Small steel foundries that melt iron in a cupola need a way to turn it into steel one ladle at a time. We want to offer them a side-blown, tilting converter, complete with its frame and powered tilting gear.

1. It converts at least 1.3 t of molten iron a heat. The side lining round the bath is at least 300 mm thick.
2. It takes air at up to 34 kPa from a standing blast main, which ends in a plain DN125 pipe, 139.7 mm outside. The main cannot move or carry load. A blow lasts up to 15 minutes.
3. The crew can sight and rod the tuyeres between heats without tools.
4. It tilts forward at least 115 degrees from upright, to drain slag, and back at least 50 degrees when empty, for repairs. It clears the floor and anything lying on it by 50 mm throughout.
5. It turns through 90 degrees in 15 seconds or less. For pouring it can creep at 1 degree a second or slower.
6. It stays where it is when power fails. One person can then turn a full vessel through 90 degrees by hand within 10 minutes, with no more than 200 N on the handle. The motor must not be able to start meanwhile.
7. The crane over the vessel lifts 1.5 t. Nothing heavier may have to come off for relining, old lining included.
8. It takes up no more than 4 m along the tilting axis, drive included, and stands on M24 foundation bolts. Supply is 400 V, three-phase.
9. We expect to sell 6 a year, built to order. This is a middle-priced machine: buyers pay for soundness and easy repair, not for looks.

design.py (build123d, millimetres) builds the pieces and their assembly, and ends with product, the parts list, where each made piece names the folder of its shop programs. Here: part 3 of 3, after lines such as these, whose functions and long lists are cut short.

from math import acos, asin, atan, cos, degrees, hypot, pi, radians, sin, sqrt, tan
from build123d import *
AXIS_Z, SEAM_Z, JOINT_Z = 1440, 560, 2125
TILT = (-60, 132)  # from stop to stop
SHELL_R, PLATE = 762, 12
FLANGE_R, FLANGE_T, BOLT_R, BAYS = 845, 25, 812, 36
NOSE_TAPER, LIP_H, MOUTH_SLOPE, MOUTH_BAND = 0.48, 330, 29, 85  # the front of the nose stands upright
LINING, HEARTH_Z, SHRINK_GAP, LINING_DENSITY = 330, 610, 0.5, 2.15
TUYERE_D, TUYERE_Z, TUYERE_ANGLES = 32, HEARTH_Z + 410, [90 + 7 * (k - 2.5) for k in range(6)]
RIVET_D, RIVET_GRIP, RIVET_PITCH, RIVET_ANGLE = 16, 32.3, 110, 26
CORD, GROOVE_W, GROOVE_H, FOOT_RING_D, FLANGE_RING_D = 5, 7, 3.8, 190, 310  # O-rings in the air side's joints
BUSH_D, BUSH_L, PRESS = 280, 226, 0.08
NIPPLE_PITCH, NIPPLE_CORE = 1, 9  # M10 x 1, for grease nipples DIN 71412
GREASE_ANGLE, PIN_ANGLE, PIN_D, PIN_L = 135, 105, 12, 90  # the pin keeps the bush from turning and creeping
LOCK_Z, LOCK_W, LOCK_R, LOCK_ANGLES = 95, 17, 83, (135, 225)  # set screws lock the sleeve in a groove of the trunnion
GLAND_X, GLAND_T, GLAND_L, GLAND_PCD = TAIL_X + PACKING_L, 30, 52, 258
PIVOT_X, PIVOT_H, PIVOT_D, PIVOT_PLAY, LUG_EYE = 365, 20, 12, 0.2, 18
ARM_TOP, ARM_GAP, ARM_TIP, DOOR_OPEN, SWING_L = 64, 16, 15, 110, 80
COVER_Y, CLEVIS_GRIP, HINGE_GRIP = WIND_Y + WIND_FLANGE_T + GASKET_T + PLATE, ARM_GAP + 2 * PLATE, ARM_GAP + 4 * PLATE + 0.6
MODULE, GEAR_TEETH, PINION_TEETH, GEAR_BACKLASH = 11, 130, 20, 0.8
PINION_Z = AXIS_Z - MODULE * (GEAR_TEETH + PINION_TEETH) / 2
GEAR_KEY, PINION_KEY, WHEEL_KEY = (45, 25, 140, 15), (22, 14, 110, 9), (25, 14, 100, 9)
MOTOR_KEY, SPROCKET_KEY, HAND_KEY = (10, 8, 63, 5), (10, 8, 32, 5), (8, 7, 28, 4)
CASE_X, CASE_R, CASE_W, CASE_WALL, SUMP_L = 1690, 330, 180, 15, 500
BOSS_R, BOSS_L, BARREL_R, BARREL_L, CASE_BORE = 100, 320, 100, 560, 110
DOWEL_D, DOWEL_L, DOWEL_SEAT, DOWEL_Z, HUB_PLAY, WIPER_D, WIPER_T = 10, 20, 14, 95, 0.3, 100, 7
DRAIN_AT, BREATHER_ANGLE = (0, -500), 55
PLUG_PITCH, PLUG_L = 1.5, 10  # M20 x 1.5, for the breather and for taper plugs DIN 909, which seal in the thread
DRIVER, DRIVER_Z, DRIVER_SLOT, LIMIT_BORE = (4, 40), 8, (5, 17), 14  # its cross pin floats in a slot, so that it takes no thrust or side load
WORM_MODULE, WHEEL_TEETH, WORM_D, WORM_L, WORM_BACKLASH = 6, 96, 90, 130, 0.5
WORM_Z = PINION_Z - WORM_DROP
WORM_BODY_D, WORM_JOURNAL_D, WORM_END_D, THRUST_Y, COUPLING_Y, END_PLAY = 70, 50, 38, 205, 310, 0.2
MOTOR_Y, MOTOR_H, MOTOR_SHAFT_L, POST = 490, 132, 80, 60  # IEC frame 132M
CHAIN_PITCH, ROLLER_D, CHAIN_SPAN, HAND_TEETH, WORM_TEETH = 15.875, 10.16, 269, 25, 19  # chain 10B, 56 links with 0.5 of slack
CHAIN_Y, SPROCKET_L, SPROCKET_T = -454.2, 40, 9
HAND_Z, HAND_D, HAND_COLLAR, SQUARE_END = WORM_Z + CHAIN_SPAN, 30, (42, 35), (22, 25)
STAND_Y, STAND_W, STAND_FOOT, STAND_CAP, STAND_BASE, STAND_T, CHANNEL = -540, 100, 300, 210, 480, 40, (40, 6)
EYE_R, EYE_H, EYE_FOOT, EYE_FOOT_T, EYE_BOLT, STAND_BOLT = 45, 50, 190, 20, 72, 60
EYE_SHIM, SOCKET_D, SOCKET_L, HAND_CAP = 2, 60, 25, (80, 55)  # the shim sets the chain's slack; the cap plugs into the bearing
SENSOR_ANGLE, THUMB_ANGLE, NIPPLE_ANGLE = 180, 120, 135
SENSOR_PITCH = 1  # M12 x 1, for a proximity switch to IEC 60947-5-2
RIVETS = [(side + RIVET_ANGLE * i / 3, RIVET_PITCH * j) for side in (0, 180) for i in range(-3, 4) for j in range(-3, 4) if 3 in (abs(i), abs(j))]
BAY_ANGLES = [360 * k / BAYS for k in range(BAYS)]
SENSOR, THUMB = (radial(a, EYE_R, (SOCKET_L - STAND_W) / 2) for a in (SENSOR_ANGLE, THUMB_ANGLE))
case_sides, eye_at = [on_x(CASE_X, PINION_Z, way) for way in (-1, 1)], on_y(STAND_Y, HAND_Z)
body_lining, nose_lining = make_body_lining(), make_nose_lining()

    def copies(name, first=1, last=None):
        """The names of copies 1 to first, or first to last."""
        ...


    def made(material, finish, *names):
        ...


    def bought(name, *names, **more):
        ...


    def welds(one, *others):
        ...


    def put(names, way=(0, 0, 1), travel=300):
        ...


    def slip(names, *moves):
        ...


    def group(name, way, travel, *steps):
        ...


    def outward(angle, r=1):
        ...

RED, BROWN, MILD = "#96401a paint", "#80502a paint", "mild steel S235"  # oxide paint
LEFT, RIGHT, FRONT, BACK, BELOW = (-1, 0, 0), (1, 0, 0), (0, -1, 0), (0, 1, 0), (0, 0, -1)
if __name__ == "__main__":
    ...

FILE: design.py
    RATIO = WHEEL_TEETH * GEAR_TEETH / PINION_TEETH  # 3 to 48 Hz at the motor tilts at 0.1 to 1.5 rpm
    thread = lambda d, pitch, z, start=0: [{"male": True, "d": d, "pitch": pitch, "from": [0, 0, start], "to": [0, 0, z]}]
    tapping = lambda start, end: [{"male": False, "d": 8, "pitch": 1.25, "from": start, "to": end}]
    hub_tapping = lambda bore: tapping([0, -bore / 2 - 16, SPROCKET_L - 15], [0, -bore / 2, SPROCKET_L - 15])
    key_name = lambda key: f"parallel key DIN 6885 A {key[0]} x {key[1]} x {key[2]}"
    dark, zinc = ({"finish": finish, "material": "steel C45"} for finish in ("blackened steel", "zinc steel"))
    pin_way = (0, -cos(radians(PIN_ANGLE)), sin(radians(PIN_ANGLE)))
    eye_way = lambda angle: (-cos(radians(angle)), 0, sin(radians(angle)))
    motor = "brake motor IEC 132M B3, 400 V 4 kW 960 rpm 40 Nm, with built-on inverter 3 to 48 Hz, thermal protector, and spring brake with latching hand release"
    limit = "geared cam limit switch IP65, 24 V, shaft 12 with a cross hole of 4, four cams: both ends of the tilt, upright, and creep speed from 60 degrees on"
    rollers = "taper roller bearing 30210, 50 x 90 x 21.75"
    inverter = lambda y: ["frame", [CASE_X + 85, MOTOR_Y + y, WORM_Z + 170], [-1, 0, 0]]
    lower, upper = copies("Gusset", BAYS), copies("Gusset", BAYS + 1, 2 * BAYS)
    flare_names = [["Wide flare-1", "Narrow flare-1"], ["Narrow flare-2", "Wide flare-2"], copies("Wide flare", 3, 4), copies("Wide flare", 5, 6)]
    brackets = [("Pad-1", "Drive face-1", "Bracket side-1", "Bracket side-2", "Bracket end-1", "Bracket end-2"),
                ("Pad-2", "Air face-1", "Bracket side-3", "Bracket outlet-1", "Bracket end-3", "Bracket end-4")]
    wind_box = ["Wind box side-1", "Wind box inlet-1", *copies("Wind box end", 2)]
    vessel = {"Shell": 1, "Bottom": 1, "Joint flange": 2, "Band": 2, "Gusset": 2 * BAYS, "Nose bolt": BAYS, "Nose nut": BAYS, "Nose": 1, "Mouth band": 1, "Hook": 3,
              "Left rim lug": 1, "Right rim lug": 1, "Body lining": 1, "Nose lining": 1, "Pad": 2, "Rivet": len(RIVETS), "Bracket side": 3, "Bracket outlet": 1,
              "Bracket end": 4, "Air face": 1, "Drive face": 1, "Spool foot": 1, "Spool tube": 1, "Spool rib": 6, "Spool flange": 1, "Air flange": 1, "Air trunnion": 1,
              "Spool screw": 12, "Air flange screw": 4, "Drive flange": 1, "Drive trunnion": 1, "Drive flange screw": 8, "Duct": 1, "Wind box side": 1,
              "Wind box inlet": 1, "Wind box end": 2, "Wind box flange": 1, "Cover gasket": 1, "Wind box cover": 1, "Cover screw": 16,
              "Gear key": 1, "Gear": 1, "Gear plate": 1, "Gear screw": 3, "Lining shelf": 1, "Foot O-ring": 1, "Flange O-ring": 1, "Door lug": 4, "Hinge pin": 1, "Clevis pin": 1,
              "Swivel collar": 1, "Swivel sleeve": 1, "Swivel screw": 2, "Packing": 1, "Gland": 1, "Gland screw": 4}

    product = {
        "name": "Tilting side-blown steel converter",
        "yearly": 6,
        "pieces": {
            **made(MILD, RED, "Shell", "Bottom", "Joint flange", "Band", "Gusset", "Nose", "Mouth band", "Hook", "Left rim lug", "Right rim lug", "Pad",
                   "Bracket side", "Bracket outlet", "Bracket end", "Air face", "Drive face", "Spool foot", "Spool tube", "Spool rib", "Spool flange", "Air flange",
                   "Drive flange", "Duct", "Wind box side", "Wind box inlet", "Wind box end", "Wind box flange", "Wind box cover",
                   "Lining shelf", "Door", "Door arm", "Door lug"),
            **made(MILD, BROWN, "Rail", "Bearer", "Left sole", "Right sole", "Leg", "Narrow flare", "Wide flare", "Web", "Window frame", "Pedestal head", "Cleat",
                   "Swivel collar", "Swivel sleeve", "Gland", "Gear plate", "Pinion plate", "Motor post", "Stand base", "Stand leg", "Stand cap", "Guard plate", "Guard band",
                   "Stop block", "Worm bearing", "Coupling guard", "Guard post", "Guard foot", "Guard back", "Guard tube", "Hand cap", "Crank"),
            **made("stainless steel 304", "stainless steel", "Tilt scale", "Bearing shim", "Worm shim", "Chain shim"),
            **made("structural steel S355", "steel", "Air trunnion", "Drive trunnion"),
            **made("cast steel", BROWN, "Gear", "Bearing housing"),
            **made("cast iron", BROWN, "Worm case", "Hood", "Hand bearing"),
            **made("phosphor bronze", "bronze", "Main bush", "Case bush", "Worm wheel"),
            **made("alloy steel 42CrMo4", "steel", "Pinion", "Pinion shaft", "Worm"),
            **made("steel C45", "steel", "Hand shaft"),
            **made("silicone", "#7a3020 rubber", "Cover gasket"),
            **made("foam", "#7a3020 rubber", "Door gasket"),  # silicone sponge
            **bought("ISO4017 M24x50", "Sole screw", finish=BROWN),
            **bought("ISO4017 M24x110", "Bearing screw", finish=BROWN),
            **bought("ISO4017 M20x80", "Nose bolt", finish=RED),
            **bought("ISO4032 M20", "Nose nut", finish=RED),
            **bought("ISO4017 M20x60", "Air flange screw", "Drive flange screw", "Stand screw", finish=RED),
            **bought("ISO4017 M20x45", "Spool screw", "Gear screw", "Pinion screw", "Case screw", finish=RED),
            **bought("taper screw plug DIN 909 M20 x 1.5, set in with thread sealant", "Oil plug", threads=thread(20, PLUG_PITCH, -PLUG_L), finish=BROWN, material="steel C45"),
            **bought("ISO4017 M16x85", "Cap screw", finish=BROWN),
            **bought("ISO4017 M16x45", "Hood screw", finish=BROWN),
            **bought("ISO4017 M12x45", "Hand bearing screw", finish=BROWN),
            **bought("ISO4017 M12x40", "Worm bearing screw", finish=BROWN),
            **bought("ISO4017 M12x30", "Cover screw", finish=RED),
            **bought("ISO4017 M10x35", "Motor screw"),
            **bought("ISO4017 M8x16", "Guard screw", "Guard back screw", "Coupling guard screw", finish=BROWN),
            **bought("ISO4762 M8x50", "Limit screw"),
            **bought("ISO10642 M12x80", "Gland screw", finish=BROWN),
            **bought(f"ISO2338 {PIN_D}x{PIN_L}", "Bush pin"),
            **bought(f"ISO2338 {DOWEL_D}x{DOWEL_L}", "Bush dowel"),
            **bought("ISO4026 M16x60", "Swivel screw"),
            **bought("ISO4026 M12x25", "Wheel screw"),
            **bought("ISO4026 M8x16", "Set screw"),
            **bought(f"ISO2338 {DRIVER[0]}x{DRIVER[1]}", "Limit pin"),
            **bought(f"DIN315 M{PIVOT_D}", "Wing nut"),
            **bought("eye bolt DIN 444 B M12 x 80", "Swing bolt", threads=thread(PIVOT_D, 1.75, SWING_L, SWING_L - 45), **zinc),
            **bought("wing screw DIN 316 M8 x 20", "Wing screw", threads=thread(8, 1.25, -20), **zinc),
            **bought("revolving handle DIN 98, 32 with M12 stud", "Crank handle", threads=thread(12, 1.75, -16), **dark),
            **bought(f"ORING {FOOT_RING_D - CORD}x{CORD}", "Foot O-ring", material="rubber FKM"),
            **bought(f"ORING {FLANGE_RING_D - CORD}x{CORD}", "Flange O-ring", material="rubber FKM"),
            **bought(f"RIVET {PIVOT_D}x{HINGE_GRIP}", "Hinge pin", finish=RED),
            **bought(f"RIVET {PIVOT_D}x{CLEVIS_GRIP}", "Clevis pin", finish=RED),
            **bought(f"RIVET {RIVET_D}x{RIVET_GRIP}", "Rivet", finish=RED),
            **{name: {"bought": key_name(key), **dark} for name, key in (("Gear key", GEAR_KEY), ("Pinion key", PINION_KEY), ("Wheel key", WHEEL_KEY),
                                                                        ("Coupling key", MOTOR_KEY), ("Sprocket key", SPROCKET_KEY), ("Hand key", HAND_KEY))},
            **{name: {"bought": "refractory castable, poured round a former", "finish": "#b8a484 paint", "material": "refractory",
                      "grams": round(lining.volume * LINING_DENSITY / 1000, -4)} for name, lining in (("Body lining", body_lining), ("Nose lining", nose_lining))},
            **bought("graphite braid gland packing 16 x 16, three rings", "Packing", finish="black rubber", material="graphite braid", grams=600),
            **bought("rotary shaft seal DIN 3760 50 x 68 x 8", "Shaft seal", finish="black rubber", material="rubber NBR", grams=25),
            **bought("metal-cased wiper seal 90 x 100 x 7", "Case seal", finish="black rubber", material="rubber NBR", grams=30),
            **bought(rollers, "Roller cone", "Roller cup", finish="steel", material="bearing steel 100Cr6"),
            **bought("grease nipple DIN 71412 A M10 x 1", "Grease nipple", "Hood nipple", "Hand nipple", threads=thread(10, NIPPLE_PITCH, -8), **zinc),
            **bought("oil filler plug M20 x 1.5 with breather filter", "Breather", threads=thread(20, PLUG_PITCH, -14), **zinc),
            **bought("inductive safety sensor M12 x 1, 24 V, wired to the inverter's safe-torque-off input", "Cap sensor", threads=thread(12, SENSOR_PITCH, -14), **zinc),
            **bought(limit, "Limit switch", finish="dark grey paint", material="aluminium A380", grams=1800),
            **bought(limit, "Limit shaft", finish="steel", material="steel C45"),
            **bought(f"sprocket 10B-1, {WORM_TEETH} teeth, bore 38 with keyway", "Worm sprocket", threads=hub_tapping(WORM_END_D), **dark),
            **bought(f"sprocket 10B-1, {HAND_TEETH} teeth, bore 30 with keyway", "Hand sprocket", threads=hub_tapping(HAND_D), **dark),
            **bought("roller chain ISO 606 10B-1, 56 links", "Chain", **dark),
            **bought("flexible jaw coupling size 42, bores 38 with keyways", "Coupling", threads=tapping([0, 40, 30], [0, WORM_END_D / 2, 30]), **dark),
            **bought(motor, "Motor", finish="dark grey paint", material="cast iron", grams=74000),
            **bought(motor, "Motor shaft", finish="steel", material="steel C45"),
        },
        "bodies": {
            "frame": [],
            "vessel": [copy for name, count in vessel.items() for copy in copies(name, count)],
            "pinion": ["Pinion shaft-1", "Pinion key-1", "Pinion-1", "Pinion plate-1", "Pinion screw-1", "Wheel key-1", "Worm wheel-1", "Wheel screw-1", "Limit shaft-1", "Limit pin-1"],
            "worm": ["Worm-1", "Sprocket key-1", "Coupling key-1", "Worm sprocket-1", "Coupling-1", "Set screw-1", "Set screw-2", "Motor shaft-1", *copies("Roller cone", 2)],
            "hand shaft": ["Hand shaft-1", "Hand key-1", "Hand sprocket-1", "Set screw-3"],
            "door": ["Door-1", "Door gasket-1", *copies("Door arm", 2)],
            "swing bolt": ["Swing bolt-1"],
            "wing nut": ["Wing nut-1"],
            "hand cap": ["Hand cap-1"],
            "wing screw": ["Wing screw-1"],
        },
        "joins": [  # all welds are arc welds
            *welds("Rail-1", *copies("Bearer", 2, 6)), *welds("Rail-2", *copies("Bearer", 2, 6)),
            *[weld for k, sole_name in ((1, "Left sole-1"), (2, "Right sole-1")) for weld in (
                *welds(sole_name, f"Web-{k}", *copies("Leg", 2 * k - 1, 2 * k), *flare_names[2 * k - 2], *flare_names[2 * k - 1]),
                *welds(f"Web-{k}", f"Window frame-{k}", f"Pedestal head-{k}", *copies("Leg", 2 * k - 1, 2 * k)),
                *welds(f"Pedestal head-{k}", *copies("Leg", 2 * k - 1, 2 * k)))],
            *[weld for k, pair in enumerate(flare_names) for weld in welds(f"Leg-{k + 1}", *pair)],
            *welds("Pedestal head-2", "Cleat-1"), *welds("Leg-3", "Cleat-2"), *welds("Pedestal head-1", "Tilt scale-1"), *welds("Right sole-1", *copies("Motor post", 4)),
            *welds("Stop block-1", "Pedestal head-2", "Web-2"),
            *welds("Shell-1", "Bottom-1", "Band-1", "Joint flange-1", *wind_box), *welds("Band-1", *lower), *welds("Joint flange-1", *lower),
            *welds("Band-2", "Joint flange-2", "Nose-1", *upper), *welds("Joint flange-2", "Lining shelf-1", *upper),
            *welds("Nose-1", "Mouth band-1", *copies("Hook", 3)), *welds("Mouth band-1", "Left rim lug-1", "Right rim lug-1"),
            *[weld for pad_name, face, *walls in brackets for weld in welds(pad_name, *walls) + welds(face, *walls)],
            *[weld for walls in (brackets[0][2:], brackets[1][2:], wind_box) for side in walls[:2] for weld in welds(side, *walls[2:])],
            *welds("Spool tube-1", "Spool foot-1", "Spool flange-1", *copies("Spool rib", 6)),
            *welds("Spool foot-1", *copies("Spool rib", 6)), *welds("Spool flange-1", *copies("Spool rib", 6)),
            *welds("Air flange-1", "Air trunnion-1"), *welds("Drive flange-1", "Drive trunnion-1"), *welds("Swivel collar-1", "Swivel sleeve-1"),
            *welds("Wind box flange-1", *wind_box), *welds("Duct-1", "Bracket outlet-1", "Wind box inlet-1"),
            *welds("Wind box cover-1", *copies("Door lug", 4)), *welds("Door-1", *copies("Door arm", 2)), ["Door gasket-1", "Door-1", "glue"],
            *welds("Stand base-1", *copies("Stand leg", 2)), *welds("Stand cap-1", *copies("Stand leg", 2)), *welds("Guard plate-1", "Guard band-1", "Guard post-2", *copies("Stand leg", 2)),
            *[[f"{part}-{k}", seat.format(k), "press"] for k in (1, 2)
              for part, seat in (("Main bush", "Bearing housing-{}"), ("Bush pin", "Bearing housing-{}"), ("Bush dowel", "Worm case-1"), ("Roller cone", "Worm-1"),
                                 ("Shaft seal", "Worm bearing-{}"), ("Case seal", "Case bush-{}"))],
            ["Limit pin-1", "Limit shaft-1", "press"], ["Crank-1", "Right sole-1", "rests"],
        ],
        "joints": [
            {"name": "motor", "type": "hinge", "on": "frame", "moves": "worm", "at": [CASE_X, 0, WORM_Z], "axis": [0, 1, 0], "range": [RATIO * a for a in TILT], "holds_by": ["Motor-1", "Motor shaft-1"]},
            {"name": "pinion", "type": "hinge", "on": "frame", "moves": "pinion", "at": [CASE_X, 0, PINION_Z], "axis": [1, 0, 0]},
            {"name": "tilt", "type": "hinge", "on": "frame", "moves": "vessel", "at": [0, 0, AXIS_Z], "axis": [1, 0, 0], "range": list(TILT)},
            {"name": "hand shaft", "type": "hinge", "on": "frame", "moves": "hand shaft", "at": [CASE_X, STAND_Y, HAND_Z], "axis": [0, 1, 0]},
            {"name": "wing nut", "type": "screw", "on": "swing bolt", "moves": "wing nut", "at": [-PIVOT_X, COVER_Y + ARM_TOP, TUYERE_Z], "axis": [0, 1, 0], "pitch": 1.75, "range": [0, 1080]},
            {"name": "swing bolt", "type": "hinge", "on": "vessel", "moves": "swing bolt", "at": [-PIVOT_X, COVER_Y + PIVOT_H, TUYERE_Z], "axis": [0, 0, 1], "range": [-15, 99],
             "after": {"wing nut": 1080}, "holds_by": ["Wing nut-1", "Door arm-1"]},
            {"name": "door", "type": "hinge", "on": "vessel", "moves": "door", "at": [PIVOT_X, COVER_Y + PIVOT_H, TUYERE_Z], "axis": [0, 0, -1], "range": [0, DOOR_OPEN],
             "after": {"wing nut": 1080, "swing bolt": 99}, "holds_by": ["Wing nut-1", "Door arm-1"]},
            {"name": "wing screw", "type": "screw", "on": "frame", "moves": "wing screw", "at": list((eye_at * THUMB).position), "axis": list(eye_way(THUMB_ANGLE)), "pitch": 1.25, "range": [0, 360]},
            {"name": "hand cap", "type": "slide", "on": "frame", "moves": "hand cap", "at": [CASE_X, STAND_Y, HAND_Z], "axis": [0, -1, 0], "range": [0, 70], "comes_out": True,
             "after": {"wing screw": 360}, "holds_by": ["Wing screw-1", "Hand cap-1"]},
        ],
        "stops": [
            *[{"joint": "tilt", "at": end, "between": ["Drive flange-1", "Stop block-1"]} for end in TILT],
            {"joint": "door", "at": DOOR_OPEN, "between": ["Door arm-1", "Wind box cover-1"]},
        ],
        "couples": [
            {"follows": "pinion", "drive": "motor", "ratio": -1 / WHEEL_TEETH, "between": ["Worm wheel-1", "Worm-1"]},
            {"follows": "tilt", "drive": "pinion", "ratio": -PINION_TEETH / GEAR_TEETH, "between": ["Gear-1", "Pinion-1"]},
            {"follows": "hand shaft", "drive": "motor", "between": ["Hand sprocket-1", "Worm sprocket-1"], "belt": "Chain-1"},
        ],
        "cables": [{"d": d, "finish": "black rubber", "through": through} for d, through in (
            (18, [["frame", [CASE_X, MOTOR_Y + 290, WORM_Z + 170], [0, 1, 0]], ["frame", [CASE_X, 1150, 300], [0, 0.5, -1]], ["frame", [CASE_X, 1500, 9], [0, 1, 0]]]),
            (10, [["frame", [CASE_X + BOSS_L / 2 + 80, 60, PINION_Z], [0, 1, 0]], ["frame", [CASE_X + 220, MOTOR_Y, WORM_Z + 220], [0, 1, -0.3]], inverter(130)]),
            (5, [["frame", [CASE_X + EYE_R + 36, STAND_Y + (SOCKET_L - STAND_W) / 2, HAND_Z], [1, 0, 0]], ["frame", [CASE_X + 190, STAND_Y + 150, WORM_Z + 170], [0, 1, 0]],
                 ["frame", [CASE_X + 190, MOTOR_Y - 50, WORM_Z + 170], [0, 1, 0]], inverter(80)]))],
        "order": [
            {"put": copies("Rail", 2)}, put(copies("Bearer", 6)), put(["Left sole-1", "Right sole-1"]), put(copies("Sole screw", 12)),
            put(copies("Web", 2)), put("Window frame-1", LEFT), put("Window frame-2", RIGHT),
            put(["Leg-1", "Leg-3"], FRONT), put(["Leg-2", "Leg-4"], BACK), put(flare_names[0] + flare_names[2], FRONT), put(flare_names[1] + flare_names[3], BACK),
            put(copies("Pedestal head", 2)), put(copies("Cleat", 2), FRONT), put("Tilt scale-1", BACK), put("Stop block-1", LEFT), put(copies("Motor post", 4)),
            *group("worm gear", (1, 0, 1), 900, "Worm case-1", put("Oil plug-1", LEFT, 60), put("Oil plug-2", RIGHT, 60), put(copies("Bush dowel", 2), travel=100),
                   *group("worm", FRONT, 800, "Worm-1", put(["Roller cone-1", "Roller cup-1"], FRONT), put(["Roller cone-2", "Roller cup-2"], BACK)),
                   put("Worm shim-1", FRONT), put("Worm shim-2", BACK), put("Worm bearing-1", FRONT), put("Worm bearing-2", BACK), put("Shaft seal-1", FRONT), put("Shaft seal-2", BACK),
                   put(copies("Worm bearing screw", 4), FRONT, 70), put(copies("Worm bearing screw", 5, 8), BACK, 70),
                   *group("pinion shaft", (0, 0, 1), 450, "Pinion shaft-1", put("Wheel key-1", BACK, 50), put("Worm wheel-1", LEFT, 600), put("Wheel screw-1", travel=320),
                          put("Case bush-1", LEFT, 450), put("Case bush-2", RIGHT, 150)),
                   put("Hood-1", travel=350), put(copies("Cap screw", 4) + copies("Hood screw", 4), travel=400), put(copies("Hood nipple", 2), travel=40),
                   put("Breather-1", (0, *outward(BREATHER_ANGLE)[:2]), 40), put("Case seal-1", LEFT, 400), put("Case seal-2", RIGHT, 60),
                   {"group": "limit switch", "steps": [{"put": ["Limit switch-1", "Limit shaft-1"]}, put("Limit pin-1", travel=120)]},
                   put("@limit switch", RIGHT, 60), put(copies("Limit screw", 2), RIGHT, 180),
                   put(["Pinion key-1"], BACK, 50), put("Pinion-1", LEFT, 160), put("Pinion plate-1", LEFT, 50), put("Pinion screw-1", LEFT, 70), put("Guard tube-1", FRONT, 200),
                   put(["Sprocket key-1", "Coupling key-1"], LEFT, 50), put("Worm sprocket-1", FRONT, 60), put("Coupling-1", BACK, 100),
                   put("Set screw-1", BELOW, 100), put("Set screw-2", travel=40)),
            put(copies("Case screw", 4), travel=100), slip(["Coupling guard-1"], (0, 0, 100), (0, 700, 0)), put(copies("Coupling guard screw", 2), travel=40),
            put(["Motor-1", "Motor shaft-1"], BACK, 600),
            slip(copies("Motor screw", 2), (0, 0, 38), (-100, 0, 0)), slip(copies("Motor screw", 3, 4), (0, 0, 38), (100, 0, 0)),
            *group("hand drive", FRONT, 250, "Stand base-1", put(copies("Stand leg", 2), FRONT), put("Stand cap-1"), put("Guard plate-1", BACK), put(["Guard band-1", *copies("Guard post", 2)], BACK),
                   put("Guard screw-1", FRONT, 40), put("Chain shim-1"), put("Hand bearing-1"), put(copies("Hand bearing screw", 2), travel=100), put("Hand shaft-1", FRONT, 200),
                   put("Hand key-1", RIGHT, 20), put("Hand sprocket-1", BACK, 100), put("Set screw-3", BELOW, 60), put("Hand cap-1", FRONT, 100),
                   *[put(name, eye_way(a), 40) for name, a in (("Hand nipple-1", NIPPLE_ANGLE), ("Cap sensor-1", SENSOR_ANGLE), ("Wing screw-1", THUMB_ANGLE))]),
            put(copies("Stand screw", 2), travel=100), {"put": ["Chain-1"], "in_place": "threaded"},
            slip(["Guard foot-1"], (0, 0, -50), (300, 0, 0)), put("Guard back-1", travel=400), put(copies("Guard back screw", 2), BACK, 40),
            *group("crank", (0, 0, 1), 100, "Crank-1", put("Crank handle-1", travel=40)), put(copies("Bearing shim", 2), travel=100),
            *group("body", (0, 0, 1), 1500, "Shell-1", put("Bottom-1", BELOW), put("Band-1"), put("Joint flange-1"), put(lower, BELOW, 150),
                   *[step for (pad_name, face, *walls), way in zip(brackets, (RIGHT, LEFT))
                     for step in group(pad_name[:-2] + " " + face[:-2], way, 300, pad_name, put(walls[2:], way), put(walls[:2], way), put(face, way))],
                   *[put([f"Rivet-{k + 1}" for k, (b, _) in enumerate(RIVETS) if b == a], outward(a), 70) for a in sorted({a for a, _ in RIVETS})],
                   put(wind_box[2:], BACK), put(wind_box[:2], BACK), put("Wind box flange-1", BACK), put("Duct-1", (-1, 1, 0)),
                   put("Foot O-ring-1", LEFT, 50),
                   *group("spool", LEFT, 200, "Spool foot-1", put("Spool tube-1", LEFT), put(copies("Spool rib", 6), LEFT), put("Spool flange-1", LEFT), put("Flange O-ring-1", LEFT, 50),
                          *group("air trunnion", LEFT, 100, "Air trunnion-1", put("Air flange-1", RIGHT, 100)),
                          slip(copies("Air flange screw", 2), (62, 0, 0), (0, 150, 0)), slip(copies("Air flange screw", 3, 4), (62, 0, 0), (0, -150, 0))),
                   slip(copies("Spool screw", 6), (-47, 0, 0), (0, 200, 0)), slip(copies("Spool screw", 7, 12), (-47, 0, 0), (0, -200, 0)),
                   *group("drive trunnion", RIGHT, 100, "Drive trunnion-1", put("Drive flange-1", LEFT, 100)), put(copies("Drive flange screw", 8), RIGHT, 80),
                   *group("left bearing", LEFT, 500, "Bearing housing-1", put("Main bush-1", LEFT), put("Bush pin-1", pin_way, 110)),
                   *group("right bearing", RIGHT, 500, "Bearing housing-2", put("Main bush-2", RIGHT), put("Bush pin-2", pin_way, 110)),
                   put("Gear key-1", BACK, 60), put("Gear-1", RIGHT, 250), put("Gear plate-1", RIGHT, 50), put(copies("Gear screw", 3), RIGHT, 70)),
            put(copies("Bearing screw", 8), travel=130), put(copies("Grease nipple", 2), (0, 1, 1), 40),

            *group("swivel", LEFT, 300, "Swivel sleeve-1", put("Swivel collar-1", RIGHT, 100)), *[put(f"Swivel screw-{k + 1}", (0, -cos(radians(a)), sin(radians(a))), 80) for k, a in enumerate(LOCK_ANGLES)],
            put("Packing-1", LEFT, 120), put("Gland-1", LEFT, 100), put(copies("Gland screw", 4), LEFT, 100),
            {"put": ["Body lining-1"], "in_place": "poured"}, put("Cover gasket-1", BACK, 50),
            *group("cover", BACK, 50, "Wind box cover-1", put(copies("Door lug", 4), BACK, 50),
                   *group("door", BACK, 100, "Door-1", put(copies("Door arm", 2), BACK, 100), put("Door gasket-1", FRONT, 20)), put("Hinge pin-1", travel=100),
                   put("Swing bolt-1", LEFT, 60), put("Clevis pin-1", travel=80), put("Wing nut-1", BACK, 60)),
            put(copies("Cover screw", 16), BACK, 50),
            *group("nose", (0, 0, 1), 300, "Joint flange-2", put("Lining shelf-1", BELOW, 50), put("Band-2"), put(upper, travel=150), put("Nose-1"), put("Mouth band-1", (0, -NOSE_TAPER, 1), 700),
                   put(["Hook-1", "Left rim lug-1"], LEFT), put(["Hook-2", "Right rim lug-1"], RIGHT), put("Hook-3", (0, 1, 1)), {"put": ["Nose lining-1"], "in_place": "poured"}),
            *[slip([f"{name}-{k + 1}"], (0, 0, lift), outward(a + 180 / BAYS, 150)) for k, a in enumerate(BAY_ANGLES) for name, lift in (("Nose bolt", 85), ("Nose nut", -35))],
        ],
        "show": [{"move": {"motor": RATIO * tilt}, "seconds": seconds} for tilt, seconds in ((70, 1.5), (7, 1.5), (115, 2), (0, 1.5))],
        "carries": [{"on": ["Body lining-1"], "newtons": 15000}],
        "tolerances": {  # the main bushes' press fit
            "Bearing housing": {"features": [{"at": [0, -BUSH_D / 2, 0], "size": "H7"}]},
            "Main bush": {"features": [{"at": [0, -(BUSH_D + PRESS) / 2, 0], "size": "js6"}]},
        },
        "spec": {
            "volts": 400, "watts": 4000,
            "work": [{"drive": "motor", "by": "motor", "out": "tilt", "travel": TILT[1] - TILT[0], "newtons": 10000000, "rated": 40000}],
            "flows": [{"of": "air", "bar": 0.34, "in": [-GLAND_X - GLAND_L - GLAND_T + 5, 0, AXIS_Z], "bore": 30,
                       "out": [*outward(TUYERE_ANGLES[2], SHELL_R - PLATE - LINING + 10)[:2], TUYERE_Z]}],
        },
    }
